Hand-over after the visit to the water laboratory

They measure traces of heavy metals and need a bench stand for voltammetry with a mercury drop electrode, run from a PC. It holds the sample, stirs it, purges it with nitrogen, forms a fresh drop, knocks off the old one and carries the electrodes. They run the stands themselves, all day, and pay for every repair. We expect 400 a year. It is a premium product: reliability counts before price, but not at any price.

What they asked for:
- At most 300 mm wide, on a bench 750 mm deep and under a shelf 700 mm above it, with everything opened. One person carries it: 12 kg at most.
- It takes their glass vessels: rim 76 mm, body 66 mm, 72 mm high, samples of 10 to 90 mL.
- Stirring from 200 to 3,000 rpm.
- A charge of 6 mL of mercury, and drops of 0.15 to 0.60 mm². No mercury may run out if the power fails.
- Nitrogen comes at 1.0 to 1.2 bar through hose of 4 mm bore.
- Samples are changed with one hand, while the other holds the vessel. Whatever is moved aside stays where it is left and needs no more than 30 N.
- A vessel that tips over must be caught, and no spill may reach the electrics.
- Electrodes and stirrer come out without tools. Their technician must reach the electronics with ordinary hand tools.
- Mains 100 to 240 V by an IEC C14 inlet, a 25-pole D-sub to the PC, and 2 mm plugs on the electrodes.

The samples are acidic and the air carries their vapour. Pumps and other stirrers stand alongside, and the cell currents are very small.

We have our own machining, sheet metal and assembly shops, and regular suppliers for castings, plastics, rubber, springs, glass, gears, coatings and circuit boards.

## Design

**What the sample change demands**

The vessel is 72 mm high and the electrodes must reach a 10 mL sample at its bottom, so they hang almost 60 mm below the rim. Each change has to part them by more than that. Three arrangements can do it.

A vessel on a lift leaves the hoses still, but the operator then works the lift and holds the glass together. A head on a vertical column keeps the electrodes upright, but puts sliding guides into acid vapour. I choose an arm hinged at the rear, 287.5 mm behind the cell. At 22 degrees it brings the capillary's tip to 185 mm above the bench, 55 mm over the rim. The tip moves about 9 mm forward as it leaves the vessel, whose mouth is 63 mm wide. The vessel is then lifted about 25 mm and drawn out of a fork that is open to the front.

**An arm that stays where it is left**

The arm weighs an estimated 1.7 kg, centred 160 mm from its pivot: 2.7 Nm. A gas spring balances one load and needs room above the housing; a prop holds one height only. Friction holds everywhere. On each side a phenolic disc rubs on a stainless washer, under disc springs that press with 1,130 N. At a friction of 0.3 and a mean radius of 7.25 mm the two sides hold 2 × 1,130 × 0.3 × 0.00725 = 4.9 Nm. Lifting takes (4.9 + 2.7) / 0.35 = 22 N at the nose. Bolt, springs and nut turn with the arm on a thrust bearing, so the nut isn't worked loose.

The arm is 3 mm S355, cut by laser and folded. If someone pulls the nose up with 100 N against the upper stop, the 72 mm neck before the lugs sees 100 × 232 / 108 = 215 MPa, without help from the manifold above it. Yield is 355 MPa; a 2 mm plate would see 483. Steel also lets a pot magnet in the vessel holder keep the arm down against the cell's seal.

**Everything through one lid**

The capillary stands upright in the middle of the measuring head. Stirrer, both electrodes and the stopper for adding standards lean outward by 8 degrees, so there is room for fingers above and the tips meet in the vessel's narrow bottom. The head is turned and milled from PTFE, which acid leaves alone. PTFE creeps under a screw, so its three M4 screws seat on steel sleeves. A V-ring closes the gap to the vessel's rim and takes 2 mm of misalignment.

**Making and stopping a drop**

A solenoid on the needle would put a coil beside the most sensitive electrode. I let the nitrogen do the work. It presses on the mercury and, through a valve, on the back of a PTFE membrane that carries the needle. With equal pressures a spring keeps the needle shut. Venting the back leaves 0.11 MPa × 38.5 mm² = 4.2 N to lift it, against about 1.3 N of spring and 0.9 N of membrane. The control valve is open at rest, so after a power cut the spring shuts the needle once the pressures are equal.

The capillary's bore of 0.05 mm sets the flow, about 1.5 mg/s by estimate. The largest drop weighs 0.59 mg and takes 0.4 s. The body is clear acrylic, milled and polished, so the level can be seen. At 1.2 bar its thinnest outer wall, 1.75 mm at the end plug, carries 0.12 × 18.5 / 3.5 = 0.6 MPa.

An 8 mm piston, driven by 0.11 × 50 = 5.5 N, strikes the electrode's collar over 0.8 mm and knocks the drop off.

**Stirring without a bar**

A magnetic bar would break up the used mercury on the vessel's floor. A PTFE rod from above doesn't touch it. A 24 V motor turns the rod through a round belt at 1 : 1. The small paddle takes about 0.01 mNm at 3,000 rpm; the shaft's lip seal needs far more of the motor's 5 mNm rating, and that friction has to be measured. Both ball bearings sit above the head's port, behind the seal.

**Screening the cell**

A folded hood of 2 mm aluminium, earthed by a strap, covers electrodes and leads during the sweep. Its weight gives about 2.1 Nm, or 4 N at its edge. On a free pivot it would stay only when shut or fully open, so it turns on the same friction hinge as the arm, under lighter springs. At 660 N the two sides hold 2 × 660 × 0.3 × 0.00725 = 2.9 Nm, and opening takes (2.9 + 2.1) / 0.48 = 10 N. The arm carries the shut hood up on its pins, 90 mm from the arm's pivot and 218 mm from the hood's. That adds 5.0 × 90 / 218 = 2.1 Nm, and the nose then needs (4.9 + 2.7 + 2.1) / 0.35 = 28 N. The hood doesn't sink with the arm again; it is pressed shut by hand. Opened, it leans 12 degrees past upright and hangs on a wire stay in two hooks. Shut, it lies on two pins of the arm, with soft buffers between.

**Base and housing, kept dry**

The base is sand cast in A356: one piece gives the apron, the well for the drip pan, the front wall and all bosses. At 400 a year a die-casting tool is hard to repay, and a folded base would have seams where acid collects. The drip pan is vacuum formed from polystyrene and holds over 200 mL.

The cover is moulded in ABS V0. It is the one costly tool, and it buys a top without seams and with seats for seals. It leans 3 degrees in the mould, so that its open ends have draft. Only the cable gland clamps it: bracket and vessel holder stand on steel standoffs of a folded chassis, 0.5 mm above the plastic. An O-ring lies round each standoff and dowel, squeezed from 2.0 to 1.6 mm.

Brackets, boxes and panels are laser cut and folded, which needs no tools of their own. Small round pieces are turned from bar; the metal ones among them that mercury touches are stainless steel.

**Gas, wires and bought parts**

Four bought valves sit on one milled manifold on the arm, so only three tubes pass the hinge: supply, gas lead-off and waste. The purge gas bubbles through a wash bottle first, so that it doesn't dry the sample. All leads to the arm form one jacketed loom, 12 mm thick, through a cable gland.

The bought 24 V, 50 W supply is ample: valves 0.34 A, a stalled motor 0.35 A and the electronics about 0.3 A make 24 W. Supply, inlet and mains wires lie under an earthed aluminium guard with a sloping roof.

**Assembly and repair**

Base, boards and mains side are built and wired in the open. Chassis, cover, arm and hood are built beside them as one unit. The loom has a spare loop, so this top can be propped 150 mm over the base while it is plugged in. Four screws from below and four at the rear hold it, and the technician goes in the same way. Electrodes and stirrer sit on O-rings and pull out by hand, the stirrer once the mercury electrode above it is lifted out and its belt slipped off.

**Check against the brief**

- Width: met, 260 mm of 300.
- Bench depth: met, 656 mm of 750 over the hood's whole swing.
- Shelf: met, 634 mm of 700 at the highest point of that swing.
- Mass: estimated at 10.1 kg against 12; to be weighed.
- Vessel and 90 mL: met, rim 76 sits in a seat of 77, body 66 in a bore of 67, and the sample stays more than 13 mm under the rim with the electrodes in it.
- 10 mL: to be tested with the stirrer running. The sample stands about 78 mm above the bench and the shortest electrode ends at 76, so it dips only 2 mm.
- Stirring: the motor's 6,000 rpm covers 3,000; torque, and steady running at 200, to be tested with the seal.
- Mercury: met, about 6 mL stand at the fill line, 5 mm under the bore of the gas fitting. Drop sizes are to be tested.
- Power cut: not shown. The reservoir vents through a 5 µm frit, slower than the membrane's back, and may lift the needle meanwhile. Both pressures must be worked out; the main valve's vent may need a restrictor, so that both fall together.
- Nitrogen: connections met, barbs of 4.8 mm for hose of 4 mm bore; flows to be tested.
- One hand, 30 N: 22 N for the arm by calculation, and 28 N with the shut hood on it, which leaves little for a friction above 0.3. Friction varies, the discs wear and the plate must first be peeled off the magnet, so this is to be tested; above a friction of about 0.34 the springs must press less.
- Stays where it is left: to be tested for both. By calculation the arm's hinge holds 4.9 Nm against 2.7, and the hood's 2.9 Nm against 2.1.
- Spills: the pan holds over 200 mL against 90; its reach under a tipping vessel and the cover's seals are to be tested.
- Tools and access: met, electrodes and stirrer pull out by hand, and a hexagon key and a cross-head screwdriver free the top.
- Mains inlet, PC socket and 2 mm plugs: met, with a C14 inlet, a supply for 85 to 264 V, 25 poles and 2 mm pins.
- Pickup, and vibration from the pumps alongside: to be tested.
- Life in all-day use: open; membrane, shaft seal, belt and friction discs need an endurance test.
- Acid vapour: to be tested; the valve and motor boxes on the arm are only zinc plated and must be painted.
- Cost: not costed.

Without friction at its pivot, a hood that is let go lands with about 1.6 J, too hard for a hand that is changing a sample, and its pins may see 400 N each; a drop test with the pivot slack must confirm them, and the hood needs a damper that guards the hand without that friction.

Two weak spots stay open. The blanket gas stops whenever the main valve shuts; unless the laboratory can allow that, it needs a feed ahead of the valve. The cover's mould halves meet at only 3 to 4 degrees along its edges, so they will need care, and the moulder must confirm the angle.

design.py (build123d, millimetres) builds the pieces and their assembly, and ends with product, the parts list, where each made piece names the folder of its shop programs. Its other words: bodies: what moves as one, the first standing still; joins: how the copies of a body hold; joints: a tree, each at 0 in the pose drawn; after: joints that move first; holds_by: the pair that keeps a setting, or hand, or load; stops: copies that meet at the end of a range; couples: gears, screws, belts and cables; followers: pushed along until they touch; springs: their two ends; cables: drawn only; order: each copy with the way it comes from, and how far; show: about six seconds of the product at work; comes_out: pulls right out; bends: pressed aside as the other moves; in_place: wound, tied or threaded where it sits; yearly: how many are made in a year; spec: the ratings, loads, sizes and flows of such a product; drives: what moves each axis; tools: tool points with their payload. Part 1 of 4:

FILE: design.py
"""Voltammetric trace analysis stand with a multi-mode mercury electrode."""
import math

from build123d import *


def sin(a):
    return math.sin(math.radians(a))


def cos(a):
    return math.cos(math.radians(a))


def tan(a):
    return math.tan(math.radians(a))


def on(point, normal=(0, 0, 1), x=None):
    """A place whose z runs along the normal."""
    return Location(Plane(origin=point, z_dir=normal, x_dir=x))


def both(*points):
    """Each point on the right, and its mirror image on the left."""
    return [(side * p[0], *p[1:]) for p in points for side in (1, -1)]


SIDES = (1, -1)
BELOW, AHEAD, BEHIND = (0, 0, -1), (0, -1, 0), (0, 1, 0)
RISING, SINKING = (Align.CENTER, Align.CENTER, Align.MIN), (Align.CENTER, Align.CENTER, Align.MAX)
PITCH = {2: 0.4, 2.5: 0.45, 3: 0.5, 4: 0.7, 5: 0.8, 6: 1}
CLEAR = {2: 2.2, 2.5: 2.7, 3: 3.4, 4: 4.5}
DRAFT = 1
SHEET_BREAK, CAST_BREAK = 0.3, 0.5  # edges that a hand meets are broken
SEAL_LEAD, SEAL_LEAD_ANGLE = 0.4, 30  # a bore that takes an O-ring opens wider than the ring stands

# Base; y = 0 is the foot of its front wall
BASE_W, APRON, BASE_REAR, BASE_CORNER = 250, 175, 306, 38
FOOT_H, DECK, FLOOR, BASE_EDGE, BASE_COVE = 6, 24, 11, 3, 2.5
BASE_WALL, SIDE_WALL, FRONT_TOP, SIDE_TOP = 7, 6, 105, 62
BOSS_TOP, BOSS_D, BIG_BOSS_D = 18, 10, 14
BOSS_TAPPED, FOOT_TAPPED, EARTH_TAPPED = 6.5, 7.5, 8
FEET = both((105, -140), (105, 295))
LAMP_X, LAMP_Z, LAMP_D = 90, 77, 5
LAMP = on((LAMP_X, (LAMP_Z - DECK) * tan(DRAFT), LAMP_Z), (0, -cos(DRAFT), sin(DRAFT)), (1, 0, 0))

# Drip pan
PAN_Y, PAN_W, PAN_L, PAN_R, PAN_T = -93, 206, 148, 32, 2
PAN_RIM, PAN_DEEP, PAN_SLOPE, PAN_PLAY = 6, 11.5, 20, 1.2

# Cover: it stands 1.9 off the base's cast sides, and 1 over the front wall, whose top is milled
# Bracket and holder stand on steel standoffs of the chassis, and the cover lies under them with play: no screw clamps plastic
MOUNT_Z, COVER_PLAY = 123, 0.5
COVER_W, COVER_L, COVER_TOP, COVER_WALL, COVER_EDGE = 260.2, 309, MOUNT_Z - COVER_PLAY, 3.5, 2
COVER_LOW, COVER_LIP, BEVEL = 23, 106, 15
COVER_COVE, LIP_LAND = COVER_WALL / 2, 2.5  # its inside corners are rounded with half the wall
COVER_PULL = 3  # it leaves its mould leaning forward, which gives both its open ends their draft
STEP_Y, STEP_Z = (82, 105), 58
GROOVE_X, GROOVE_Y, GROOVE_W, GROOVE_DEEP = 104, 26, 2.2, 1
# A spill finds no way through the cover: round each standoff and dowel an O-ring lies in a seat, squeezed 20% by bracket or holder,
# and the loom passes in a gland M20 x 1.5, potted in its jacket
STANDOFF_HOLE, DOWEL_HOLE, COVER_CORD, COVER_SEAT = 8, 6, 2, 1.1
LOOM_HOLE, LOOM_D, LOOM_BEND, LOOM_HEADING = (0, 164), 12, 40, 55
ENTRY_D, ENTRY_HOLE, ENTRY_THREAD, ENTRY_HEX, ENTRY_H, ENTRY_RING, ENTRY_ROOM = 20, 20.5, 15, 25, 27, 1, 31

CHASSIS_T, CHASSIS_W, CHASSIS_Y, CHASSIS_FOOT, CHASSIS_LIP = 2, 190, (20, 303), 18, 20
CHASSIS_TOP = COVER_TOP - COVER_WALL
CHASSIS_SCREWS = both((105.5, 50), (105.5, 268))  # from below: with these and the panel's screws out, chassis, cover and arm lift off as one
CLINCH_HOLE, LOCK_T = {3: 4.2, 4: 5.4}, 0.5
STANDOFF_D, STANDOFF_Z = 7.1, CHASSIS_TOP - CHASSIS_T
PANEL_T, PANEL_W, PANEL_Y, PANEL_Z = 1.5, 233, CHASSIS_Y[1], (12.5, 118.5)
PANEL_SCREWS = both((81, 40), (81, 100))
TAB_SCREWS, TAB_W, TAB_L = both((81, 294)), 14, 13  # the panel stands on the base by two tabs, so the mains side is wired in the open and stays there
BASE_EARTHS = [(-8, 272), (30, 125.5)]  # the wire from the stud, under the guard, and the wire to the arm
INLET_AT, INLET_CUT = (-52, 72), (27.5, 47.5)
DSUB_AT, DSUB_CUT, DSUB_PITCH = (38, 42), (42, 11.5), 47  # 25-pole D-sub, IEC 60807
EARTH_AT, VENT_AT, VENT_SIZE, VENTS, VENT_PITCH = (-16, 50), (28, 88), (4, 30), 9, 9
SUPPLY_AT, SUPPLY_SIZE, SUPPLY_THREAD = (-46, 182), (82, 99, 30), 2  # a screw that goes deeper may touch live parts
SUPPLY_HOLES, CARRIER_HOLES = both((31, -37), (31, 37)), both((31, -56.5), (31, 56.5))
CARRIER_W, CARRIER_L, CARRIER_T = 74, 125, 2.5
BOARD_T = 1.6
ANALOGUE_AT, ANALOGUE_SIZE = (0, 76), (130, 80)
CONTROL_AT, CONTROL_SIZE = (45, 195), (80, 120)
BOARD_INSET, SOCKET_HIGH = 5, 7
CONTROL_SOCKETS = {"supply": (-29, 38), "link": (0, 53), "lamp": (29, -41), "valves": (-27, -6), "motor": (-27, -27), "analogue": (0, -53)}
ANALOGUE_SOCKETS = {"control": (36, 33), "cell": (-10, 33), "dummy": (-36, 33)}
SHIELD_T, SHIELD_W, SHIELD_L, SHIELD_H, SHIELD_FOOT = 1, 142, 70, 36, 16
SHIELD_Y = 67  # it ends ahead of the board's sockets
SHIELD_SCREWS = both((80, SHIELD_Y))
LOOM_CLIP = (20, 85)
# An earthed guard walls in the supply, the inlet and all mains wires, 7 clear of what is live; its roof sheds drips away from them
GUARD_T, GUARD_X, GUARD_Y, GUARD_Z, GUARD_SLOPE = 1, (-90.5, 1.5), (119, 298.5), 56, 16
GUARD_ROOF = Plane(origin=(sum(GUARD_X) / 2, GUARD_Y[0], GUARD_Z), x_dir=(1, 0, 0), z_dir=(0, -sin(GUARD_SLOPE), cos(GUARD_SLOPE)))
GUARD_SCREWS, GUARD_FOOT = [(-80, 109), (10, 281)], 13
GUARD_LEAD, GUARD_HOLE = on((GUARD_X[1], 231, 52), (1, 0, 0), BELOW), 12


def board_holes(size):
    return [(a * (size[0] / 2 - BOARD_INSET), b * (size[1] / 2 - BOARD_INSET)) for a in SIDES for b in SIDES]


BOARD_SCREWS = [(at[0] + x, at[1] + y) for at, size in ((ANALOGUE_AT, ANALOGUE_SIZE), (CONTROL_AT, CONTROL_SIZE)) for x, y in board_holes(size)]
CARRIER_SCREWS = [(SUPPLY_AT[0] + x, SUPPLY_AT[1] + y) for x, y in CARRIER_HOLES]
M3_BOSSES = BOARD_SCREWS + SHIELD_SCREWS + CARRIER_SCREWS + TAB_SCREWS + GUARD_SCREWS

# Vessel and its holder
CELL_Y = -106
HOLDER_Z, HOLDER_D, HOLDER_BORE, HOLDER_MOUTH = (116, 134), 86, 67, 12
STEM_W, STEM_STEP, STEM_END = 22, 4, 124
# Two standoffs pilot the holder and two dowels the bracket: with its own play, the vessel stands within 1.2 of the head's axis, and the seal takes 2
HOLDER_SCREWS, HOLDER_SINK, PILOT_D, PILOT_DEEP = [(0, 36), (0, 116)], 4.5, 7.3, 2
# The arm's lower stop is a pot magnet. It holds the plate down with 20 N, against 15 N of its spring-back and of the cell's seal,
# and 10 N at the nose peel the plate off before the hinge slips
ARM_STOP, MAGNET_D, MAGNET_H, MAGNET_SEAT = (0, -52), 13, 4.5, 13.25
VESSEL_RIM, VESSEL_D, VESSEL_TIP, VESSEL_WALL, VESSEL_H = 76, 66, 20, 1.5, 69.5
RIM_T, RIM_SEAT, SEAL_FITTED = 2.5, 77, 7  # the rim lies sunk in the holder, under the cell's seal

# Pivot bracket
PLATE_T = 3
BRACKET_W, BRACKET_Y = 70, (136, 320)
BRACKET_SCREWS, DOWELS, DOWEL_D, DOWEL_L = both((20, 150), (20, 270)), [(0, 142), (0, 280)], 4, 12
COVER_HOLES = {STANDOFF_HOLE: BRACKET_SCREWS + HOLDER_SCREWS, DOWEL_HOLE: DOWELS}
ARM_PIVOT, HOOD_PIVOT, PIVOT_D = (181.5, 147.5), (309, 145), 6
HOOK, HOOK_LEAN = (291.7, 171), 40
REAR_WALL_TOP, REAR_WALL_W = 175, 63
GAS_PORTS, STRAP_AT = [(-25.5, 165), (-13, 165), (4, 155)], (5, 168)
WALL_SLOTS = (-19, -5, 17)
NIPPLE_BODY, NIPPLE_THREAD = 10.5, (2, 7.5)

# Arm
ARM_W, ARM_TOP, NOSE_Y, NOSE_CORNER = 88, 140, -168, -151
ARM_UNDER = ARM_TOP - PLATE_T
STOP_FOOT, VESSEL_Z = ARM_UNDER - MAGNET_H, ARM_UNDER - SEAL_FITTED - RIM_T
LUG_Y, LUG_R = (66, 113), 9.5
ARM_LIFT = 22
TONGUE_W, TONGUE_END, NOTCH_PLAY, BOND_AT = 72, 141, 1.5, (20, 132)
REST_PIN_Y, BOX_SCREW_Y, REST_PIN_D, REST_PIN_SEAT = 91, 106, 5, 4
BOTTLE_AT, SPARE_HOLE, SPARE_D = (28, -37), (32, -11), 12
BOLT_HEAD, BOLT_SLOT = (9, 0.6), (1.2, 1.2)
# The friction hinge, from outside in: bolt, lug, steel washer, friction disc, cheek, thrust bearing, disc springs, nut.
# Washer and disc are bonded to lug and cheek, and only they rub; no enamel lies in the stack.
# Bolt, springs and nut turn with the arm on the thrust bearing, so no torque passes through the thread
FRICTION_D, FRICTION_BORE, WASHER_T, BOLT_L, BOLT_THREAD = 18, 11, 1.6, 34, 11.5
FRICTION_T = (ARM_W - BRACKET_W) / 2 - PLATE_T - WASHER_T
THRUST_D, THRUST_H, RACE_T = 14, 5, 1.5
# Five pairs of discs in series, each disc 1.0 high unloaded, press with 1,130 N over 0.95 of travel. At a friction of 0.3 the hinge holds 5 Nm
# against 2.7 Nm of the arm, which lifts with 22 N; it still holds after 0.45 of wear
DISC_SPRING_H, DISC_SPRING_T, DISCS_NESTED, DISC_PACKS = 0.81, 0.7, 2, 5
PACK_H = DISC_SPRING_H + (DISCS_NESTED - 1) * DISC_SPRING_T

# Hood: it is drawn about its pivot, with its top level
HOOD_T, HOOD_W, HOOD_TOP_W, HOOD_INSIDE, HOOD_LEAN = 2, 100, 90, 70, 5
HOOD_TAIL, HOOD_EDGE, HOOD_OPEN = 12, 8, 96
HOOD_L, HOOD_RISE, REST_NOTCH = 484, 6, (6, 10)  # the arm, raised under the shut hood, lifts it by the pins, and the roof stays 2 over the electrode
BUFFER_W, BUFFER_L, BUFFER_H, BUFFER_LIP = 6, 12, 6, 4  # the shut hood lies on a buffer in each notch, which also takes the blow if its hinge has gone slack
HOOD_KNEE = -340  # from here to the nose its sides grow no deeper, so that they fold past the brake's punch
STAY_Y, STAY_D, STAY_W, STAY_END = -69, 3, 80, 13
BAR_L, BAR_W, BAR_T, BAR_SCREW_X = 70, 17, 6, 22.5
HOOD_STUD = (3, -36)
# The hood turns on the arm's friction hinge, with a thick spacer bonded to its side in place of the washer. Four single discs in series press with 660 N:
# the hinge holds 2.9 Nm against 2.1 Nm of the hood, and still holds after 0.25 of wear
HOOD_SPRINGS, HOOD_SPRING_H = 4, 0.775
HOOD = Pos(0, *HOOD_PIVOT) * Rot(-HOOD_OPEN - HOOD_RISE, 0, 0)
HOOD_REST = (Rot(HOOD_RISE, 0, 0) * Pos(0, REST_PIN_Y - HOOD_PIVOT[0], ARM_PIVOT[1] - HOOD_PIVOT[1])).position + (0, 0, REST_PIN_D / 2)
STAY_AXIS = (HOOD * Pos(0, STAY_Y, HOOD_INSIDE - STAY_D / 2 - 0.1)).position
STAY_REACH = Vector(0, HOOK[0] - STAY_D / 2 / tan(45 - HOOK_LEAN / 2), HOOK[1] + STAY_D / 2) - STAY_AXIS

# Valve box and manifold
BOX_T, BOX_W, BOX_Y, BOX_TOP, BOX_NOSE, BOX_BEVEL = 1, 78, (16.5, 123), 193, 34, 11.5
CLIP_SCREWS, CLIP_REACH, SLEEVE_D = [(-7, 39), (-7, 96)], 12, 9
JACKS, JACK_HOLE = [(along, down) for along in (6.5, 16) for down in (6, 15)], 4.2
FLOW_Y, PASSAGE_Z = 60, 152.5
MANIFOLD_W, MANIFOLD_Y, MANIFOLD_TOP, PASSAGE_D = 75.8, (46, 112), 162, 3.3
MANIFOLD_SCREWS = [(24, 84), (-24, 100)]
VALVE_PORTS, VALVE_H, THROTTLED_X, BLANKET_Z = 8, 16, 19.5, 146
GALLERY_Y = FLOW_Y + VALVE_PORTS
# Tapper V4, needle V3, main valve V1, purge V2. V1 stands one port further back, so that its outlet feeds the gallery.
VALVES = [(-24, GALLERY_Y), (-8, GALLERY_Y), (8, GALLERY_Y + VALVE_PORTS), (24, GALLERY_Y)]
VALVE_SCREWS = [(-5, -12), (5, 5)]
FITTING_D, FITTING_H, FITTING_THREAD, TUBE_D = 7.5, 11, 7, 4  # M6 tube fittings
FITTING_HEX = (7, 6)  # where fingers have no room, a slotted socket 11 across passes the tube and turns a hexagon
ORIFICE_D, ORIFICE_AT, ORIFICE_L = 0.1, 9.5, 5  # it lets 9 L/h from the gallery over the sample while V1 is open

# Measuring head: four ports lean toward the vessel's tip
HEAD_D, HEAD_T, SPIGOT_D, SPIGOT_L = 86, 3, 60, 9
SOCKET_D, SOCKET_H, SOCKET_BORE, SOCKET_DEEP = 20, 23, 14, 19
# Three pan heads seat on steel sleeves, which take their preload
HEAD_SCREW_R, HEAD_SLEEVE_D, HEAD_NIP = 38, 6, 0.04
HEAD_SCREWS = [(HEAD_SCREW_R * cos(a), HEAD_SCREW_R * sin(a)) for a in (30, 90, 150)]  # M4 through the whole 3 of the arm, which strips at twice the load that breaks the screw
PORT_LEAN, PORT_SINK, PORT_D, SEAT_D = 8, 1.5, 10, 14
PORT_SEAL, PLUG_KEY = -5, (4, 5)
PURGE_PORT, PLUG_PORTS = (22.5, -9), [(-22.5, -9), (-13, -11), (13, -11)]
# The blanket enters at the rear right; gas lead-off and waste fan out at the rear left, so that the socket gets round each
BLANKET_PORT, FAN_R, FAN_LEAN, FAN_SINK, FAN_SEAT = (16.5, 19), 25.5, 12, 1, 8.5
FAN_PORTS = [Rot(0, 0, a) * Pos(FAN_R, 0, HEAD_T - FAN_SINK) * Rot(0, FAN_LEAN, 0) for a in (142, 119)]
UPRIGHT_PORTS = [Pos(x, y, HEAD_T) for x, y in (PURGE_PORT, BLANKET_PORT, *PLUG_PORTS)]
STOPPER_D, STOPPER_NECK, STOPPER_KNOB, STOPPER_H = 16.5, 12.5, 20, 54
HEAD = Pos(0, CELL_Y, ARM_TOP)
HEAD_PORTS = {
    "reference": Pos(21, 3, HEAD_T - PORT_SINK) * Rot(0, PORT_LEAN, 0),
    "auxiliary": Pos(-21, 3, HEAD_T - PORT_SINK) * Rot(0, -PORT_LEAN, 0),
    "stirrer": Pos(0, 18.5, HEAD_T - PORT_SINK) * Rot(-PORT_LEAN, 0, 0),
    "stopper": Pos(0, -19, HEAD_T - PORT_SINK) * Rot(PORT_LEAN, 0, 0),
}
REFERENCE, AUXILIARY, STIRRER, STOPPER = (HEAD * place for place in HEAD_PORTS.values())
ELECTRODE_H, ELECTRODE_L = 22, 66

# Stirrer and its motor
# Both bearings stand above the head, behind a lip seal; the port's floor closes round the tip, so the sample sees only PTFE
HOUSING_H, HOUSING_FOOT, SHAFT_D, BEARING, SHAFT_SEAL = 13, 8, 3, (3, 7, 3), (4, 8, 2)
STIRRER_PORT_D, STIRRER_SEAL, PORT_FLOOR, FLOOR_HOLE = 12, -4, 8.5, 7.6
TIP_D, TIP_L, TIP_FLAT, TIP_THREAD, SHAFT_RELIEF = 7, 60, 8, 7, 1.1
LIP_LEAD, LIP_LEAD_ANGLE = 0.2, 20
PULLEY_D, PULLEY_HUB, PULLEY_L, PULLEY_GROOVE, PULLEY_SCREW, BELT_D, BELT_PITCH_D = 14, 9, 9.5, 7.25, 2.75, 2, 12
MOTOR_OFFSET = (9, 67.4)
MOTOR_D, MOTOR_L, MOTOR_SHAFT, MOTOR_SCREW_X = 16, 28, 2, 5
BELT_LEVEL = HOUSING_H + PULLEY_GROOVE
MOTOR = STIRRER * Pos(*MOTOR_OFFSET, BELT_LEVEL + PULLEY_GROOVE + 3)
MOTOR_BOX_W, MOTOR_BOX_Y, MOTOR_BOX_TOP = 24, (-27, -2), 202
EAR_SCREWS = [(MOTOR_OFFSET[0] + side * 17.5, 171) for side in SIDES]
WALL_T, WALL_X, WALL_TOP, WALL_FOOT = 2, (-13, 37), 182, 14
WALL_SCREWS = [(-5, 9), (28, 9)]
WALL_TUBE, WALL_NOTCH, WALL_LEAD = (26, 156), 31.5, (9, 195)

# Mercury electrode: z = 0 is the underside of its body
MME = Pos(0, CELL_Y, 179)
MME_W, MME_L, MME_H, MME_WEDGE, MME_CORNER = 24, 60, 30, (14, 6, 28), 5
RING_D, RING_Z, RING_MOUTH = 20, (25, 31), 16.1
# A spiral ring in the thread ring stops the needle screw 0.8 out, where both its O-rings still lie 0.75 inside their bores
RETAINER, RETAINER_GROOVE, SCREW_RISE, SCREW_NECK = (14.5, 16.8, 0.45), (29.5, 30), 0.8, 13.6
RETAINER_Z = RETAINER_GROOVE[1] - RETAINER[2]
SCREW_COLLAR = RETAINER_Z - SCREW_RISE
# The valve's bore is stepped: the membrane's O-ring passes the control holes untouched, and is squeezed only under them
SEAL_BORE, MEMBRANE_BORE, BORE_STEP, LEAD_IN, CHAMBER_Z, SEAT_Z = 14, 13, 18.5, 0.3, 11, 8.5
# The reservoir holds 10 mL with the chamber. The rated 6 mL stand at the fill line, 5 under the bore of the gas fitting, whose frit holds mercury back to 3 bar.
RESERVOIR_D, RESERVOIR_Y, RESERVOIR_Z, END_PLUG_L = 18, 18.5, 17, 4
FILL_LINE, FILL_Z, FILL_CUT = (32, 52), 18, (1, 0.2)
FILLER_AT, BUSH_OUTSIDE, BUSH_L, FILLER_HEAD = (28, 29.5), 8, 4.6, (7, 1.5)
FILLER_D, FILLER_PITCH, FILLER_GLAND, FILLER_SLOT = 5, 0.5, (5.9, 1.5), (1, 0.8)
FEED_Z, CONTROL_Z, FEED_D, CONTROL_D, CONTACT_D, CEMENT = 12.6, 20.5, 3, 2, 2, 0.05
CONTROL_PORT_Y, PRESSURE_PORT, CONTACT = 13.5, (23, 24), (30, 11)
# The contact pin is screwed in on an O-ring, and its end lies in the reservoir's far wall: 10 N across its plug press the acrylic with 1.5 MPa
CONTACT_OUT, CONTACT_PLUG, CONTACT_ROOT, CONTACT_COLLAR, CONTACT_FLATS = 13, 5, 2.5, (8, 2), 7
CONTACT_GLAND, CONTACT_THREAD, CONTACT_PILOT, CONTACT_DEEP = (6.4, 0.8), (-1.5, -7), 3, 22
SCREW_TOP, SCREW_STOP, SCREW_BORE, CEILING_Z, PLUNGER_SEAT, NEEDLE_LIFT, COIN_SLOT = 31, 0.2, 7, 27, 18.2, 0.25, (1.6, 2)
MEMBRANE_Z, MEMBRANE_T, MEMBRANE_D, MEMBRANE_HUB, HUB_Z, BACKING = 15, 0.2, 10, 3.4, 12, 0.12
SKIRT_LIP, BARB, NEEDLE_D, NEEDLE_TOP = (18.15, 19.3), 0.3, 1.5, 14.3
MEMBRANE_SEAL, SCREW_SEAL = 16.4, 23.1  # two rings of 1 cord, which drag less than half as much as the stem's two of 1.5
COLLAR_D, COLLAR_Z, FLUTES, FLUTE_D, FLUTE_L, FLUTE_DEEP = 21, (-10, -1), 20, 6, 3.5, 0.4
FLUTE_RADIUS = (COLLAR_D + FLUTE_D) / 2 - FLUTE_DEEP
STEM_SEALS = (-21, -29)
# 1.1 bar drives 1.5 mg a second through the bore of 0.05: a drop of 0.15 to 0.6 mm2 in 50 to 400 ms.
# The holding screw clamps the capillary's head against a ledge of the body, and so squeezes the seal on its face by 23%
CAPILLARY_D, CAPILLARY_L, CAPILLARY_HEAD, GLAND_D, GLAND_L = 5, 116, (8.8, 2.5), 7.2, 1.15
HOLDING_THREAD, HOLDING_PITCH = (0.1, 5.3), 0.75

# Tapper, measured outward from the electrode's axis
TAPPER_ANGLE, TAPPER_Z, TAPPER_R, TAPPER_W, TAPPER_STROKE = 15, 174, 44, 14, 0.8
TAPPER_L, TAPPER_BORE, TAPPER_THREAD, PISTON_AT, PISTON_L = 27, 8, 8.6, 12, 5
LIP_SEAL, LIP_GROOVE, CAP_GLAND, CAP_LAND, CAP_THREAD, NOSE_SLOT = (4.8, 2.3), (1.15, 3.85), (11, 3), 1, 7, (2, 1)
TAPPER_MOUTH = TAPPER_L - TAPPER_THREAD - 1.5  # where the thread's core hole ends and the bore begins
TAPPER = Pos(0, CELL_Y, ARM_TOP) * Rot(0, 0, TAPPER_ANGLE) * Pos(0, TAPPER_R, 0)
TAPPER_AXIS = on((0, 0, TAPPER_Z - ARM_TOP), BEHIND, (1, 0, 0))
TAPPER_SCREWS = [(0, 5), (0, 19)]

# Wash bottle: z = 0 is the underside of the arm
BOTTLE = Pos(*BOTTLE_AT, ARM_UNDER) * Rot(0, 0, 65)
BOTTLE_HEAD_D, BOTTLE_HEAD_H, BOTTLE_NECK, BOTTLE_SPIGOT, BOTTLE_PORT_X = 28, 16, 22, 20, 4.5
BOTTLE_D, BOTTLE_L, BOTTLE_SEAT, BOTTLE_SEAL = 24, 68, -5, 1.2


# Features that many pieces share

def outline(*points, mode=Mode.ADD):
    """A polygon in the open sketch; a third value rounds that corner."""
    with BuildSketch() as shape:
        Polygon(*[p[:2] for p in points], align=None)
        for x, y, radius in (p for p in points if len(p) == 3):
            fillet(shape.vertices().sort_by_distance((x, y, 0))[0], radius)
    add(shape.sketch, mode=mode)


def symmetric(*points):
    """The right half of an outline, and its mirror image."""
    return [*points, *[(-p[0], *p[1:]) for p in reversed(points)]]


def turned(*points):
    """Revolves a section of (radius, z) about z; a third value chamfers that corner."""
    corners = []
    for before, p, after in zip(points[-1:] + points[:-1], points, points[1:] + points[:1]):
        here = Vector(*p[:2])
        corners += [here + (Vector(*q[:2]) - here).normalized() * p[2] for q in (before, after)] if len(p) == 3 else [here]
    with BuildSketch(Plane.XZ) as section:
        Polygon(*corners, align=None)
    revolve(section.sketch, Axis.Z)


def hole(d, depth):
    Cylinder(d / 2, depth, align=SINKING, mode=Mode.SUBTRACT)


def drilled(d, depth):
    """A blind hole with the drill's point."""
    hole(d, depth)
    with Locations((0, 0, -depth)):
        Cone(0, d / 2, d / 2 / tan(59), align=SINKING, mode=Mode.SUBTRACT)


def tapped(d, depth, pitch=None):
    """A blind thread, and the core hole under it."""
    pitch = pitch or PITCH[d]
    hole(d, depth)
    hole(d - pitch, depth + 1.5 * pitch)


def countersunk(d, depth):
    """For an ISO 10642 head."""
    rim = 1.12 * d
    hole(CLEAR[d], depth)
    Cone(CLEAR[d] / 2, rim, rim - CLEAR[d] / 2, align=SINKING, mode=Mode.SUBTRACT)


def seal_lead(d):
    """The lead-in at the mouth of a bore, for a seal."""
    Cone(d / 2, d / 2 + SEAL_LEAD, SEAL_LEAD / tan(SEAL_LEAD_ANGLE), align=SINKING, mode=Mode.SUBTRACT)


def bend(plane, a, b, angle, t):
    """Bends the wall that lies on the plane at its edge a to b (the metal lies on the right), up if the angle is positive.
    The inner radius is one thickness. Gives the plane of the flange: x along the edge from a, y away from the bend."""
    start, end = plane.from_local_coords(a), plane.from_local_coords(b)
    edge, up = (end - start).normalized(), plane.z_dir
    centre = start + up * (2 * t if angle > 0 else -t)
    axis = edge if angle > 0 else -edge
    revolve(Face(Wire.make_polygon([start, end, end + up * t, start + up * t])), Axis(centre, axis), abs(angle))
    return Plane(Pos(centre) * Location((0, 0, 0), axis, abs(angle)) * Pos(-centre) * on(start, up, edge))


def cut_edges(sheet):
    """The edges of a bent sheet's outline and cut-outs, on both its faces; not those of its round holes."""
    beside, skin, edges = {}, list(sheet.faces().sort_by(SortBy.AREA)[-2:]), ShapeList()
    for face in sheet.faces():
        for edge in face.edges():
            beside.setdefault(edge, []).append(face)
    for face in skin:
        for edge in face.edges():
            other = next(f for f in beside[edge] if f != face)
            if face.normal_at(edge @ 0.5).dot(other.normal_at(edge @ 0.5)) > 0.99:
                skin += [other] * (other not in skin)
            elif not edge.is_closed:
                edges.append(edge)
    return edges


def drafted(width, length, radius, z0, z1, angle, y=0):
    """A block with round corners whose sides lean in by the angle from z0 to z1."""
    less = abs(z1 - z0) * tan(angle)
    with BuildPart() as block:
        for z, inset in ((z0, 0), (z1, less)):
            with BuildSketch(Plane(origin=(0, y, z))):
                RectangleRounded(width - 2 * inset, length - 2 * inset, radius - inset)
        loft()
    return block.part


# Base, cover and what they hide

def make_base(stock=0):
    """With stock: the raw casting, without holes and with so much more on the bosses and the front wall."""
    half, lean = BASE_W / 2, tan(DRAFT)
    inner = half - (DECK - FOOT_H) * lean - SIDE_WALL
    with BuildPart() as base:
        with BuildSketch(Plane.XY.offset(FOOT_H)):
            Polygon(*symmetric((half - BASE_CORNER, -APRON), (half, BASE_CORNER - APRON), (half, BASE_REAR)), align=None)
        extrude(amount=FRONT_TOP + stock - FOOT_H, taper=DRAFT)
        with BuildSketch(Plane.YZ):  # room over the apron, and behind the front wall
            Polygon((-APRON - 1, DECK), (0, DECK), ((COVER_TOP - DECK) * lean, COVER_TOP), (-APRON - 1, COVER_TOP), align=None)
            Polygon((BASE_WALL - (SIDE_TOP - DECK) * lean, SIDE_TOP), (BASE_REAR + 1, SIDE_TOP), (BASE_REAR + 1, COVER_TOP), (BASE_WALL - (COVER_TOP - DECK) * lean, COVER_TOP), align=None)
        extrude(amount=half + 1, both=True, mode=Mode.SUBTRACT)
        apron = base.edges().filter_by(lambda e: e.bounding_box().max.Y < 0.1 and e.center().Y < -1 and e.center().Z > FOOT_H + 1)
        corners = apron.filter_by(lambda e: e.center().Z < DECK - 1)
        fillet(corners, BASE_EDGE + 1)
        rim = base.faces().filter_by(Plane.XY).filter_by(lambda f: abs(f.center().Z - DECK) < 0.01)[0].edges().filter_by(lambda e: e.center().Y < -1)
        fillet(rim, BASE_EDGE)
        with BuildSketch(Plane.YZ):  # the deck runs up into the front wall
            outline((0, DECK, BASE_COVE), (2 * BASE_COVE * lean, DECK + 2 * BASE_COVE), (BASE_COVE, DECK - 1), (-2 * BASE_COVE, DECK - 1), (-2 * BASE_COVE, DECK))
        extrude(amount=half - BASE_EDGE - 1, both=True)
        # The bay for the electronics, open to the rear
        length, front = 2 * BASE_REAR, BASE_WALL + (DECK - FLOOR) * lean
        bay = drafted(2 * (inner - (DECK - FLOOR) * lean), length, 6, FLOOR, COVER_TOP, -DRAFT, front + length / 2)
        add(bay.fillet(3, bay.edges().group_by(Axis.Z)[0]), mode=Mode.SUBTRACT)
        inset = PAN_RIM - PAN_T - PAN_PLAY
        well = drafted(PAN_W - 2 * inset - 4, PAN_L - 2 * inset - 4, PAN_R - inset - 2, DECK, FLOOR, PAN_SLOPE, PAN_Y)
        add(well.fillet(3, well.edges().group_by(Axis.Z)[0]), mode=Mode.SUBTRACT)
        fillet(base.faces().filter_by(Plane.XY).filter_by(lambda f: abs(f.center().Z - DECK) < 0.01)[0].inner_wires()[0].edges(), 3)
        for points, d in ((CHASSIS_SCREWS + BASE_EARTHS, BIG_BOSS_D), (M3_BOSSES, BOSS_D)):
            high = BOSS_TOP + stock - FLOOR
            with Locations(*[(x, y, FLOOR) for x, y in points]):
                Cone(d / 2 + (BOSS_TOP - FLOOR) * tan(5), d / 2 - stock * tan(5), high, align=RISING)
        floor = max(base.faces().filter_by(Plane.XY).filter_by(lambda f: abs(f.center().Z - FLOOR) < 0.01), key=lambda f: f.area)
        fillet([edge for wire in floor.inner_wires() for edge in wire.edges()], 2)
        if not stock:
            underside, *_, wall_top = base.faces().sort_by(Axis.Z)
            chamfer(underside.edges() + wall_top.edges() + base.faces().sort_by(Axis.Y)[-1].edges(), CAST_BREAK)
            with Locations(*[(x, y, BOSS_TOP) for x, y in M3_BOSSES]):
                tapped(3, BOSS_TAPPED)
            with Locations(*[(x, y, BOSS_TOP) for x, y in BASE_EARTHS]):
                tapped(4, EARTH_TAPPED)
            with Locations(*[on((x, y, FOOT_H), BELOW) for x, y in CHASSIS_SCREWS]):
                countersunk(4, BOSS_TOP - FOOT_H)
            with Locations(*[on((x, y, FOOT_H), BELOW) for x, y in FEET]):
                tapped(4, FOOT_TAPPED)
            with Locations(LAMP):
                hole(LAMP_D, BASE_WALL + 1)
    return base.part


def make_cover_form():
    """The cover's outside, as a solid."""
    lean = tan(DRAFT)
    front = (DECK - COVER_LOW) * -lean
    with BuildPart() as form:
        with BuildSketch(Plane(origin=(0, front, COVER_LOW))):
            Rectangle(COVER_W, COVER_L + COVER_WALL, align=(Align.CENTER, Align.MIN))
        extrude(amount=COVER_TOP - COVER_LOW, taper=DRAFT)
        split(bisect_by=Plane.XZ.offset(-COVER_L))  # the rear end is square
        chamfer(form.edges().group_by(Axis.Z)[-1].sort_by(Axis.Y)[0], BEVEL - 1)
        fillet(form.edges().filter_by(lambda e: e.center().Z > COVER_LOW + 1 and e.center().Y < COVER_L - 5), COVER_EDGE)
        with BuildLine(Plane.XY.offset(COVER_TOP)) as line:  # a groove frames the top
            FilletPolyline(*symmetric((GROOVE_X, COVER_L), (GROOVE_X, GROOVE_Y)), radius=3)
        with BuildSketch(Plane(origin=(GROOVE_X, COVER_L, COVER_TOP), x_dir=(1, 0, 0), z_dir=AHEAD)):
            Polygon(*symmetric((GROOVE_W / 2 - GROOVE_DEEP * tan(15), -GROOVE_DEEP), (GROOVE_W / 2 + tan(15), 1)), align=None)
        sweep(path=line.wire(), mode=Mode.SUBTRACT)
        for d, points in COVER_HOLES.items():  # the O-rings' seats
            r = d / 2 + 1.2 * COVER_CORD
            with Locations(*[(x, y, COVER_TOP) for x, y in points]):
                Cone(r, r + COVER_SEAT * tan(5), COVER_SEAT, align=SINKING, mode=Mode.SUBTRACT)
    return form.part


COVER_STEP = [(STEP_Y[1], STEP_Z, 6), (STEP_Y[0], COVER_LOW)]


def make_cover(moulded=False):
    """As moulded, it lacks the gland's hole: the sprue stands there."""
    lean, inner = tan(DRAFT), COVER_W / 2 - COVER_WALL
    lip = (COVER_LIP - DECK) * lean + LIP_LAND
    with BuildPart() as cover:
        add(make_cover_form())
        with BuildPart(mode=Mode.SUBTRACT) as room:
            with BuildSketch(Plane.XZ):
                Polygon(*symmetric((inner + lean, COVER_LOW - 1), (inner - (COVER_TOP - COVER_LOW) * lean, COVER_TOP)), align=None)
            extrude(amount=COVER_L + 2, both=True)
            with BuildSketch(Plane.YZ):
                outline((-1, 0), (COVER_L + 1, 0), (COVER_L + 1, CHASSIS_TOP), (lip + CHASSIS_TOP - COVER_LIP, CHASSIS_TOP, 2 * COVER_COVE), (lip, COVER_LIP, COVER_COVE), (-1, COVER_LIP))
            extrude(amount=COVER_W, both=True, mode=Mode.INTERSECT)
            fillet(room.edges().filter_by(lambda e: e.center().Z > COVER_LIP - 1 and abs(e.center().X) > 1), COVER_COVE)
        with BuildSketch(Plane.YZ):  # the lower edge steps up, and bares the base's side
            outline((STEP_Y[0], 0), (COVER_L + 1, 0), (COVER_L + 1, STEP_Z), *COVER_STEP)
        extrude(amount=COVER_W, both=True, mode=Mode.SUBTRACT)
        for d, points in COVER_HOLES.items():
            with Locations(*[(x, y, COVER_TOP) for x, y in points]):
                Cone(d / 2 + COVER_WALL * tan(COVER_PULL + DRAFT), d / 2, COVER_WALL, align=SINKING, mode=Mode.SUBTRACT)
        if not moulded:
            with Locations((*LOOM_HOLE, COVER_TOP)):
                hole(ENTRY_HOLE, COVER_WALL)
    return cover.part


def make_pan_form(wall=0):
    """The pan's hollow, or with wall its outside; z = 0 is the deck."""
    inset = PAN_RIM + 2 - wall / cos(PAN_SLOPE)
    form = drafted(PAN_W - 2 * inset, PAN_L - 2 * inset, PAN_R - inset, PAN_T, PAN_T - PAN_DEEP - wall, PAN_SLOPE)
    return form.fillet(6 + wall, form.edges().group_by(Axis.Z)[0])


def make_pan():
    with BuildPart() as pan:
        with BuildSketch():
            RectangleRounded(PAN_W, PAN_L, PAN_R)
        extrude(amount=PAN_T)
        add(make_pan_form(PAN_T))
        fillet(pan.faces().filter_by(Plane.XY).filter_by(lambda f: abs(f.center().Z) < 0.01)[0].inner_wires()[0].edges(), 1.5)
        add(make_pan_form(), mode=Mode.SUBTRACT)
        fillet(pan.faces().sort_by(Axis.Z)[-1].inner_wires()[0].edges(), 1.5 + PAN_T)
    return pan.part


def make_chassis():
    """A steel bridge that carries the arm and screens the boards."""
    t, (front, rear) = CHASSIS_T, CHASSIS_Y
    flat, end = CHASSIS_W / 2 - 2 * t, rear - 2 * t
    top, leg_h = Plane.XY.offset(CHASSIS_TOP - t), CHASSIS_TOP - BOSS_TOP - 4 * t
    length = end - front
    with BuildPart() as chassis:
        with BuildSketch(top):
            Polygon(*symmetric((flat, front), (flat, end)), align=None)
            with Locations(*BRACKET_SCREWS, *HOLDER_SCREWS):
                Circle(STANDOFF_D / 2, mode=Mode.SUBTRACT)
            with Locations(DOWELS[0]):
                Circle(DOWEL_D / 2 + 0.1, mode=Mode.SUBTRACT)
            with Locations(DOWELS[1]):
                SlotOverall(DOWEL_D + 2, DOWEL_D + 0.2, rotation=90, mode=Mode.SUBTRACT)
            with Locations(LOOM_HOLE):
                Circle(ENTRY_D / 2 + 0.75, mode=Mode.SUBTRACT)
        extrude(amount=t)
        for side in SIDES:
            leg = bend(top, *[(side * flat, end), (side * flat, front)][::side], -90, t)
            with BuildSketch(leg):
                Rectangle(length, leg_h, align=Align.MIN)
            extrude(amount=t)
            foot = bend(leg, (0, leg_h), (length, leg_h), 90, t)
            with BuildSketch(foot):
                outline((0, 0), (length, 0), (length, CHASSIS_FOOT - t, 3), (0, CHASSIS_FOOT - t, 3))
            extrude(amount=t)
            back = 0 if side > 0 else length
            lip = bend(leg, *[(back, 4), (back, leg_h - 4)][::side], -90, t)
            with BuildSketch(lip):
                outline((0, 0), (leg_h - 8, 0), (leg_h - 8, CHASSIS_LIP - 2 * t, 3), (0, CHASSIS_LIP - 2 * t, 3))
            extrude(amount=t)
        with Locations(*[(x, y, BOSS_TOP + t) for x, y in CHASSIS_SCREWS]):
            hole(CLINCH_HOLE[4], t)
        with Locations(*[on((x, rear, z), BEHIND) for x, z in PANEL_SCREWS]):
            hole(CLINCH_HOLE[3], t)
    return chassis.part


def make_rear_panel(broken=True):
    t, root = PANEL_T, BOSS_TOP + 2 * PANEL_T
    with BuildPart() as panel:
        with BuildSketch(Plane.XZ):
            outline(*symmetric((PANEL_W / 2, PANEL_Z[0], 5), (PANEL_W / 2, PANEL_Z[1], 3)))
            with Locations(*PANEL_SCREWS):
                Circle(CLEAR[3] / 2, mode=Mode.SUBTRACT)
            with Locations(EARTH_AT):
                Circle(CLEAR[4] / 2, mode=Mode.SUBTRACT)
            with Locations(INLET_AT):
                RectangleRounded(*INLET_CUT, 1, mode=Mode.SUBTRACT)
            with Locations(DSUB_AT):
                RectangleRounded(DSUB_CUT[0] - 1, DSUB_CUT[1], 3, mode=Mode.SUBTRACT)
                with GridLocations(DSUB_PITCH, 0, 2, 1):
                    Circle(1.6, mode=Mode.SUBTRACT)
            with Locations(VENT_AT):
                with GridLocations(VENT_PITCH, 0, VENTS, 1):
                    SlotOverall(VENT_SIZE[1], VENT_SIZE[0], rotation=90, mode=Mode.SUBTRACT)
            with Locations(*[(x, root) for x, y in TAB_SCREWS]):
                Rectangle(TAB_W, root, align=(Align.CENTER, Align.MAX), mode=Mode.SUBTRACT)
                with Locations(*both((TAB_W / 2 + t / 2, t))):  # bend reliefs
                    Rectangle(t, root, align=(Align.CENTER, Align.MAX), mode=Mode.SUBTRACT)
        extrude(amount=-t)
        for x, y in TAB_SCREWS:
            with BuildSketch(bend(Plane((0, t, 0), (1, 0, 0), AHEAD), (x + TAB_W / 2, root), (x - TAB_W / 2, root), 90, t)):
                outline((0, 0), (TAB_W, 0), (TAB_W, TAB_L, 2), (0, TAB_L, 2))
            extrude(amount=t)
        with Locations(*[(x, y - PANEL_Y, BOSS_TOP + t) for x, y in TAB_SCREWS]):
            hole(CLEAR[3], t)
        if broken:
            chamfer(cut_edges(panel.part), SHEET_BREAK)
    return panel.part


def make_supply_carrier():
    """Through its rolled thickness, screws of 4 enter the supply 1.5, and 1.85 at most."""
    with BuildPart() as carrier:
        with BuildSketch():
            RectangleRounded(CARRIER_W, CARRIER_L, 4)
            with Locations(*SUPPLY_HOLES, *CARRIER_HOLES):
                Circle(CLEAR[3] / 2, mode=Mode.SUBTRACT)
        extrude(amount=CARRIER_T)
    return carrier.part


def make_shield():
    """A hat over the potentiostat board."""
    t = SHIELD_T
    flat, top = SHIELD_W / 2 - 2 * t, Plane.XY.offset(SHIELD_H - t)
    with BuildPart() as shield:
        with BuildSketch(top):
            Rectangle(2 * flat, SHIELD_L)
            with Locations((LOOM_CLIP[0], LOOM_CLIP[1] - SHIELD_Y)):
                Circle(CLINCH_HOLE[3] / 2, mode=Mode.SUBTRACT)
        extrude(amount=t)
        for side in SIDES:
            leg = bend(top, (side * flat, side * SHIELD_L / 2), (side * flat, -side * SHIELD_L / 2), -90, t)
            with BuildSketch(leg):
                Rectangle(SHIELD_L, SHIELD_H - 4 * t, align=Align.MIN)
            extrude(amount=t)
            with BuildSketch(bend(leg, (0, SHIELD_H - 4 * t), (SHIELD_L, SHIELD_H - 4 * t), 90, t)):
                outline((0, 0), (SHIELD_L, 0), (SHIELD_L, SHIELD_FOOT - t, 3), (0, SHIELD_FOOT - t, 3))
            extrude(amount=t)
        with Locations(*[(x, 0, t) for x, y in SHIELD_SCREWS]):
            hole(CLEAR[3], t)
    return shield.part


def make_mains_guard():
    """A roof with three walls, which the rear panel closes. Air enters under the walls and leaves by the panel's vents."""
    t, (left, right), (front, rear), hem = GUARD_T, GUARD_X, GUARD_Y, BOSS_TOP + 2 * GUARD_T
    roof, flat, long = GUARD_ROOF, (right - left) / 2 - 2 * t, (rear - front) / cos(GUARD_SLOPE) - t
    with BuildPart() as guard:
        with BuildSketch(roof):
            Polygon(*symmetric((flat, 0), (flat, long)), align=None)
        extrude(amount=t)
        face, wide = bend(roof, (flat - 0.6, 0), (0.6 - flat, 0), GUARD_SLOPE - 90, t), 2 * flat - 1.2
        with BuildSketch(face):
            deep = face.origin.Z - hem
            Polygon((0, 0), (wide, 0), (wide + 1.4, 1), (wide + 1.4, deep), (-1.4, deep), (-1.4, 1), align=None)
        extrude(amount=t)
        walls = [bend(roof, *[(side * flat, long), (side * flat, 0.6)][::side], -90, t) for side in SIDES]
        for wall in walls:
            ridge = [wall.origin, wall.from_local_coords((long - 0.6, 0))]
            with BuildSketch(wall):
                Polygon(*[tuple(wall.to_local_coords(p))[:2] for p in (*ridge, *[Vector(p.X, p.Y, hem) for p in ridge[::-1]])], align=None)
            extrude(amount=t)
        for wall, (x, y) in zip((face, walls[0]), GUARD_SCREWS):
            along = wall.z_dir.cross(Vector(0, 0, TAB_W / 2))
            ends = [tuple(wall.to_local_coords(Vector(x, y, hem) + along * k))[:2] for k in (-1, 1)]
            with BuildSketch(bend(wall, *ends, 90, t)):
                outline((0, 0), (TAB_W, 0), (TAB_W, GUARD_FOOT, 3), (0, GUARD_FOOT, 3))
            extrude(amount=t)
        with Locations(*[(x, y, BOSS_TOP + t) for x, y in GUARD_SCREWS]):
            hole(CLEAR[3], t)
        with Locations(GUARD_LEAD):
            hole(GUARD_HOLE, t)
    return guard.part


def make_board(size):
    with BuildPart() as board:
        with BuildSketch():
            Rectangle(*size)
            with Locations(*board_holes(size)):
                Circle(1.6, mode=Mode.SUBTRACT)
        extrude(amount=BOARD_T)
    return board.part


def make_control_board():
    return make_board(CONTROL_SIZE)


def make_potentiostat_board():
    return make_board(ANALOGUE_SIZE)


def make_vessel_holder():
    low, top = HOLDER_Z
    with BuildPart() as holder:
        with BuildSketch(Plane.XY.offset(low)) as plan:
            with Locations((0, CELL_Y)):
                Circle(HOLDER_D / 2)
            outline(*symmetric((STEM_W / 2, CELL_Y), (STEM_W / 2, STEM_END, 4)))
            fillet(plan.vertices().filter_by(lambda v: abs(abs(v.X) - STEM_W / 2) < 0.01 and v.Y < 0), 8)
            with Locations((0, CELL_Y)):
                Circle(HOLDER_BORE / 2, mode=Mode.SUBTRACT)
            with Locations((0, CELL_Y - HOLDER_MOUTH - HOLDER_D / 2)):  # the fork is open to the front
                Rectangle(2 * HOLDER_D, HOLDER_D, mode=Mode.SUBTRACT)
            fillet(plan.vertices().group_by(Axis.Y)[0], 2)
        extrude(amount=top - low)
        with Locations((0, CELL_Y, top)):
            hole(RIM_SEAT, top - VESSEL_Z)
        with Locations((0, STEM_STEP + STEM_END, MOUNT_Z)):  # the stem runs back over the cover
            Box(HOLDER_D, 2 * STEM_END, top - low, align=SINKING, mode=Mode.SUBTRACT)
        with Locations(*[(x, y, top) for x, y in HOLDER_SCREWS]):
            hole(CLEAR[4], top - low)
            hole(8, HOLDER_SINK)
        with Locations(*[on((x, y, MOUNT_Z), BELOW) for x, y in HOLDER_SCREWS]):
            hole(PILOT_D, PILOT_DEEP)
            Cone(PILOT_D / 2, PILOT_D / 2 + LEAD_IN, LEAD_IN, align=SINKING, mode=Mode.SUBTRACT)
        with Locations((*ARM_STOP, top)):
            hole(MAGNET_SEAT, top - STOP_FOOT)
        with Locations((*ARM_STOP, STOP_FOOT)):
            tapped(3, 7.5)
    return holder.part

# Bracket, arm and hood

def make_pivot_bracket():
    t, (front, rear) = PLATE_T, BRACKET_Y
    flat, end, low = BRACKET_W / 2 - 2 * t, rear - 2 * t, MOUNT_Z + 2 * t
    floor, (hook_y, hook_z) = Plane.XY.offset(MOUNT_Z), HOOK
    beak, notch = hook_y - 6 * tan(HOOK_LEAN), TONGUE_END + NOTCH_PLAY
    raised = lambda y: ARM_PIVOT[1] + (ARM_TOP - ARM_PIVOT[1]) / cos(ARM_LIFT) + (ARM_PIVOT[0] - y) * tan(ARM_LIFT)  # the raised arm's top face
    with BuildPart() as bracket:
        with BuildSketch(floor):
            Polygon(*symmetric((flat, front), (flat, end - 5), (flat - 3, end - 5), (flat - 3, end)), align=None)
            with Locations(*BRACKET_SCREWS):
                Circle(CLEAR[4] / 2, mode=Mode.SUBTRACT)
            with Locations(*DOWELS):
                Circle(DOWEL_D / 2, mode=Mode.SUBTRACT)
            with Locations(LOOM_HOLE):
                Circle(ENTRY_ROOM / 2, mode=Mode.SUBTRACT)
        extrude(amount=t)
        for side in SIDES:
            bend(floor, *[(side * flat, end - 5), (side * flat, front)][::side], 90, t)
            # The stay slides along the cheek's edge: over a crest, down a ramp of 20 degrees, and up into the hook.
            # The ramp runs out without a step, at which the stay would lock the closing hood
            # The arm's tongue swings in a notch behind the lug, whose roof is its upper stop
            with BuildSketch(Plane.YZ.offset(side * (BRACKET_W - t) / 2 - t / 2)):
                outline((front, low), (end - 5, low), (rear, low + 4, 3), (rear, 150, 10), (hook_y + 7, hook_z + 10, 3), (beak, hook_z + 10, 1), (beak, hook_z + 6),
                        (hook_y, hook_z, 1), (hook_y - 8, hook_z, 4), (254, 151, 45), (210, 160, 40), (front, 187, 7),
                        (front, raised(front)), (notch, raised(notch), 0.6), (notch, ARM_UNDER - NOTCH_PLAY, 1), (front, ARM_UNDER - NOTCH_PLAY))
                with Locations(ARM_PIVOT):
                    Circle(PIVOT_D / 2, mode=Mode.SUBTRACT)
                with Locations(HOOD_PIVOT):
                    Circle(PIVOT_D / 2, mode=Mode.SUBTRACT)
            extrude(amount=t)
        bend(floor, (3 - flat, end), (flat - 3, end), 90, t)
        with BuildSketch(Plane.XZ.offset(-rear)):
            outline(*symmetric((flat - 3, low), (REAR_WALL_W / 2, low + 6), (REAR_WALL_W / 2, REAR_WALL_TOP, 2)))
            with Locations(*GAS_PORTS):
                Circle(3.1, mode=Mode.SUBTRACT)
            with Locations(STRAP_AT):
                Circle(CLEAR[4] / 2, mode=Mode.SUBTRACT)
            with Locations(*[(x, REAR_WALL_TOP) for x in WALL_SLOTS]):
                SlotOverall(9, 3.5, rotation=90, mode=Mode.SUBTRACT)
        extrude(amount=t)
    return bracket.part


TAPPER_HOLES = [tuple((TAPPER * Pos(x, y)).position)[:2] for x, y in TAPPER_SCREWS]
HEAD_HOLES = [(x, CELL_Y + y) for x, y in HEAD_SCREWS]


def make_arm(broken=True):
    t, half, (start, end) = PLATE_T, ARM_W / 2, LUG_Y
    flat, floor, (pivot_y, pivot_z) = half - 2 * t, Plane.XY.offset(ARM_UNDER), ARM_PIVOT
    with BuildPart() as arm:
        with BuildSketch(floor) as plan:
            outline(*symmetric((half, NOSE_CORNER), (half, start - 4), (flat - 2, start - 4, 1.5), (flat - 2, start, 1.5), (flat, start), (flat, end), (TONGUE_W / 2, end, 1.5), (TONGUE_W / 2, TONGUE_END, 1)))
            with BuildLine():
                nose = ThreePointArc((-half, NOSE_CORNER), (0, NOSE_Y), (half, NOSE_CORNER))
                Line(nose @ 1, nose @ 0)
            make_face()
            fillet(plan.vertices().filter_by(lambda v: abs(v.Y - NOSE_CORNER) < 0.01), 10)
            for points, d in (([(0, CELL_Y)], SPIGOT_D + 0.4), ([BOTTLE_AT], BOTTLE_SPIGOT + 0.4), ([SPARE_HOLE], SPARE_D), ([*MANIFOLD_SCREWS, BOND_AT], CLEAR[4]), (HEAD_HOLES, 4), (WALL_SCREWS, 3)):
                with Locations(*points):
                    Circle(d / 2, mode=Mode.SUBTRACT)
        extrude(amount=t)
        with Locations(*[on((x, y, ARM_UNDER), BELOW) for x, y in TAPPER_HOLES]):
            countersunk(3, t)
        for side in SIDES:
            bend(floor, *[(side * flat, end), (side * flat, start)][::side], 90, t)
            with BuildSketch(Plane.YZ.offset(side * (half - t / 2) - t / 2)):
                root, low, top = ARM_TOP + t, pivot_z - LUG_R, pivot_z + LUG_R
                outline((start, root), (end, root), (end + 4, root), (end + 8, low), (pivot_y + LUG_R, low, 7), (pivot_y + LUG_R, top, 7), (start, top, 2))
                for y, d in ((pivot_y, PIVOT_D), (REST_PIN_Y, REST_PIN_SEAT)):
                    with Locations((y, pivot_z)):
                        Circle(d / 2, mode=Mode.SUBTRACT)
            extrude(amount=t)
            with Locations(on((side * half, BOX_SCREW_Y, pivot_z), (side, 0, 0))):
                countersunk(4, t)
            with Locations(on((side * half, *ARM_PIVOT), (side, 0, 0))):
                Cone(PIVOT_D / 2, BOLT_HEAD[0] / 2, (BOLT_HEAD[0] - PIVOT_D) / 2, align=SINKING, mode=Mode.SUBTRACT)
        if broken:  # but for the reliefs behind the bends
            chamfer(cut_edges(arm.part).filter_by(lambda e: abs(e.center().Z - root) > 0.01), SHEET_BREAK)
    return arm.part


def make_pivot_bolt():
    """Its countersunk head grips in the lug."""
    r, rim, top = PIVOT_D / 2 - 0.025, BOLT_HEAD[0] / 2, BOLT_HEAD[1]
    with BuildPart() as bolt:
        turned((0, top), (rim, top, 0.3), (rim, 0), (r, r - rim), (r, -BOLT_L, 0.7), (0, -BOLT_L))
        with Locations((0, 0, top)):
            Box(12, *BOLT_SLOT, align=SINKING, mode=Mode.SUBTRACT)
    return bolt.part


def make_friction_disc():
    """Its face is relieved, so that it rubs on its outer ring only."""
    r, bore, floor = FRICTION_D / 2, FRICTION_BORE / 2, FRICTION_T - 1
    with BuildPart() as disc:
        turned((3.1, 0), (r, 0, 0.3), (r, FRICTION_T, 0.3), (bore, FRICTION_T), (bore, floor), (3.1, floor))
    return disc.part


def make_rest_pin():
    seat = REST_PIN_SEAT / 2 + 0.02
    with BuildPart() as pin:
        turned((0, 7), (REST_PIN_D / 2, 7, 0.8), (REST_PIN_D / 2, 0), (seat, 0), (seat, -PLATE_T, 0.3), (0, -PLATE_T))
    return pin.part


def make_hood(broken=True):
    t, top = HOOD_T, Plane.XY.offset(HOOD_INSIDE)
    flat, front, inner = HOOD_TOP_W / 2 - 2 * t, 2 * t - HOOD_L, HOOD_W / 2 - t
    slant = (inner - flat - t * cos(HOOD_LEAN) - t * (1 - cos(HOOD_LEAN))) / sin(HOOD_LEAN)
    crease = HOOD_INSIDE - t - slant * cos(HOOD_LEAN)
    edge = lambda y: y * tan(HOOD_RISE) - HOOD_EDGE  # level when the hood is shut
    root, corner = HOOD_TAIL - front - 3, t + 2.6  # the sides reach to 0.4 behind the nose
    with BuildPart() as hood:
        with BuildSketch(top):
            Polygon(*symmetric((flat - 3, front), (flat - 3, front + 3), (flat, front + 3), (flat, HOOD_TAIL)), align=None)
            with Locations(*both((BAR_SCREW_X, STAY_Y))):
                Circle(CLINCH_HOLE[3] / 2, mode=Mode.SUBTRACT)
            with Locations(HOOD_STUD):
                Circle(2, mode=Mode.SUBTRACT)
        extrude(amount=t)
        for side in SIDES:
            wall = bend(top, *[(side * flat, HOOD_TAIL), (side * flat, front + 3)][::side], HOOD_LEAN - 90, t)
            a, b = (0, root + corner) if side > 0 else (-corner, root)
            with BuildSketch(wall):
                Polygon((0, 0), (root, 0), (b, 3), (b, slant), (a, slant), (a, 3), align=None)
            extrude(amount=t)
            bend(wall, (a, slant), (b, slant), -HOOD_LEAN, t)
            with BuildSketch(Plane.YZ.offset(side * (inner + t / 2) - t / 2)):
                outline((front + 3 - corner, crease), (front + 3 - corner, edge(HOOD_KNEE), 4), (HOOD_KNEE, edge(HOOD_KNEE), 100), (HOOD_TAIL, edge(HOOD_TAIL), 10), (HOOD_TAIL, crease))
                Circle(PIVOT_D / 2, mode=Mode.SUBTRACT)
                with Locations((HOOD_REST.Y - REST_NOTCH[0], HOOD_REST.Z + BUFFER_H)):  # its buffer lies on the arm's rest pin
                    RectangleRounded(sum(REST_NOTCH), 20 + BUFFER_H, (sum(REST_NOTCH) - BUFFER_L) / 2, align=(Align.MIN, Align.MAX), mode=Mode.SUBTRACT)
            extrude(amount=t)
            with Locations(on((side * HOOD_W / 2, 0, 0), (side, 0, 0))):
                Cone(PIVOT_D / 2, BOLT_HEAD[0] / 2, (BOLT_HEAD[0] - PIVOT_D) / 2, align=SINKING, mode=Mode.SUBTRACT)
        bend(top, (flat - 3, front), (3 - flat, front), -90, t)
        with BuildSketch(Plane.XZ.offset(-front + t)):  # the nose
            shoulder = HOOD_INSIDE - t
            outline(*symmetric((flat - 3, shoulder), (HOOD_TOP_W / 2, shoulder - 2, 2), (HOOD_W / 2, crease), (HOOD_W / 2, edge(HOOD_KNEE) + 4, 4)))
        extrude(amount=t)
        if broken:
            chamfer(cut_edges(hood.part), SHEET_BREAK)
    return hood.part


def make_hood_buffer():
    """A length of U profile that straddles the sheet's edge; z = 0 lies on the rest pin."""
    with BuildPart() as buffer:
        with BuildSketch(Plane.XZ):
            RectangleRounded(BUFFER_W, BUFFER_H + BUFFER_LIP, 0.5, align=(Align.CENTER, Align.MIN))
            with Locations((0, BUFFER_H)):
                Rectangle(HOOD_T, BUFFER_LIP, align=(Align.CENTER, Align.MIN), mode=Mode.SUBTRACT)
        extrude(amount=BUFFER_L / 2, both=True)
    return buffer.part


SPACER_L = (HOOD_W - BRACKET_W) / 2 - HOOD_T - FRICTION_T


def make_hood_spacer():
    """Its inner face rubs on the friction disc."""
    with BuildPart() as spacer:
        turned((3.1, 0), (FRICTION_D / 2, 0, 0.3), (FRICTION_D / 2, SPACER_L, 0.3), (3.1, SPACER_L))
    return spacer.part


STAY_L, STAY_BEND = STAY_REACH.length, 4.5


def make_stay():
    """Spring wire: the push on the hood that tips the stand bends it with 500 MPa. Its ends lie on x, its cross wire at y = STAY_L."""
    half = STAY_W / 2
    with BuildPart() as stay:
        with BuildLine() as path:
            FilletPolyline((half - STAY_END, 0), (half, 0), (half, STAY_L), (-half, STAY_L), (-half, 0), (STAY_END - half, 0), radius=STAY_BEND)
        with BuildSketch(Plane.YZ.offset(half - STAY_END)):
            Circle(STAY_D / 2)
        sweep(path=path.wire())
    return stay.part


def make_stay_bar():
    """z = 0 lies on the hood; two grooves hold the stay's ends."""
    with BuildPart() as bar:
        Box(BAR_L, BAR_W, BAR_T, align=SINKING)
        with BuildSketch():
            with Locations(*both((BAR_L / 2, 0))):
                SlotOverall(2 * (STAY_END - (STAY_W - BAR_L) / 2) + STAY_D, STAY_D + 0.2)
        extrude(amount=-STAY_D - 0.2, mode=Mode.SUBTRACT)
        with Locations(*[on(p, BELOW) for p in both((BAR_SCREW_X, 0, -BAR_T))]):
            countersunk(3, BAR_T)
    return bar.part


# Valve box, manifold and gas fittings

BOX_FLAT = BOX_W / 2 - 2 * BOX_T
BOX_SHOULDER, BOX_FRONT = Vector(BOX_FLAT, BOX_Y[0] + BOX_BEVEL), Vector(BOX_NOSE / 2, BOX_Y[0])
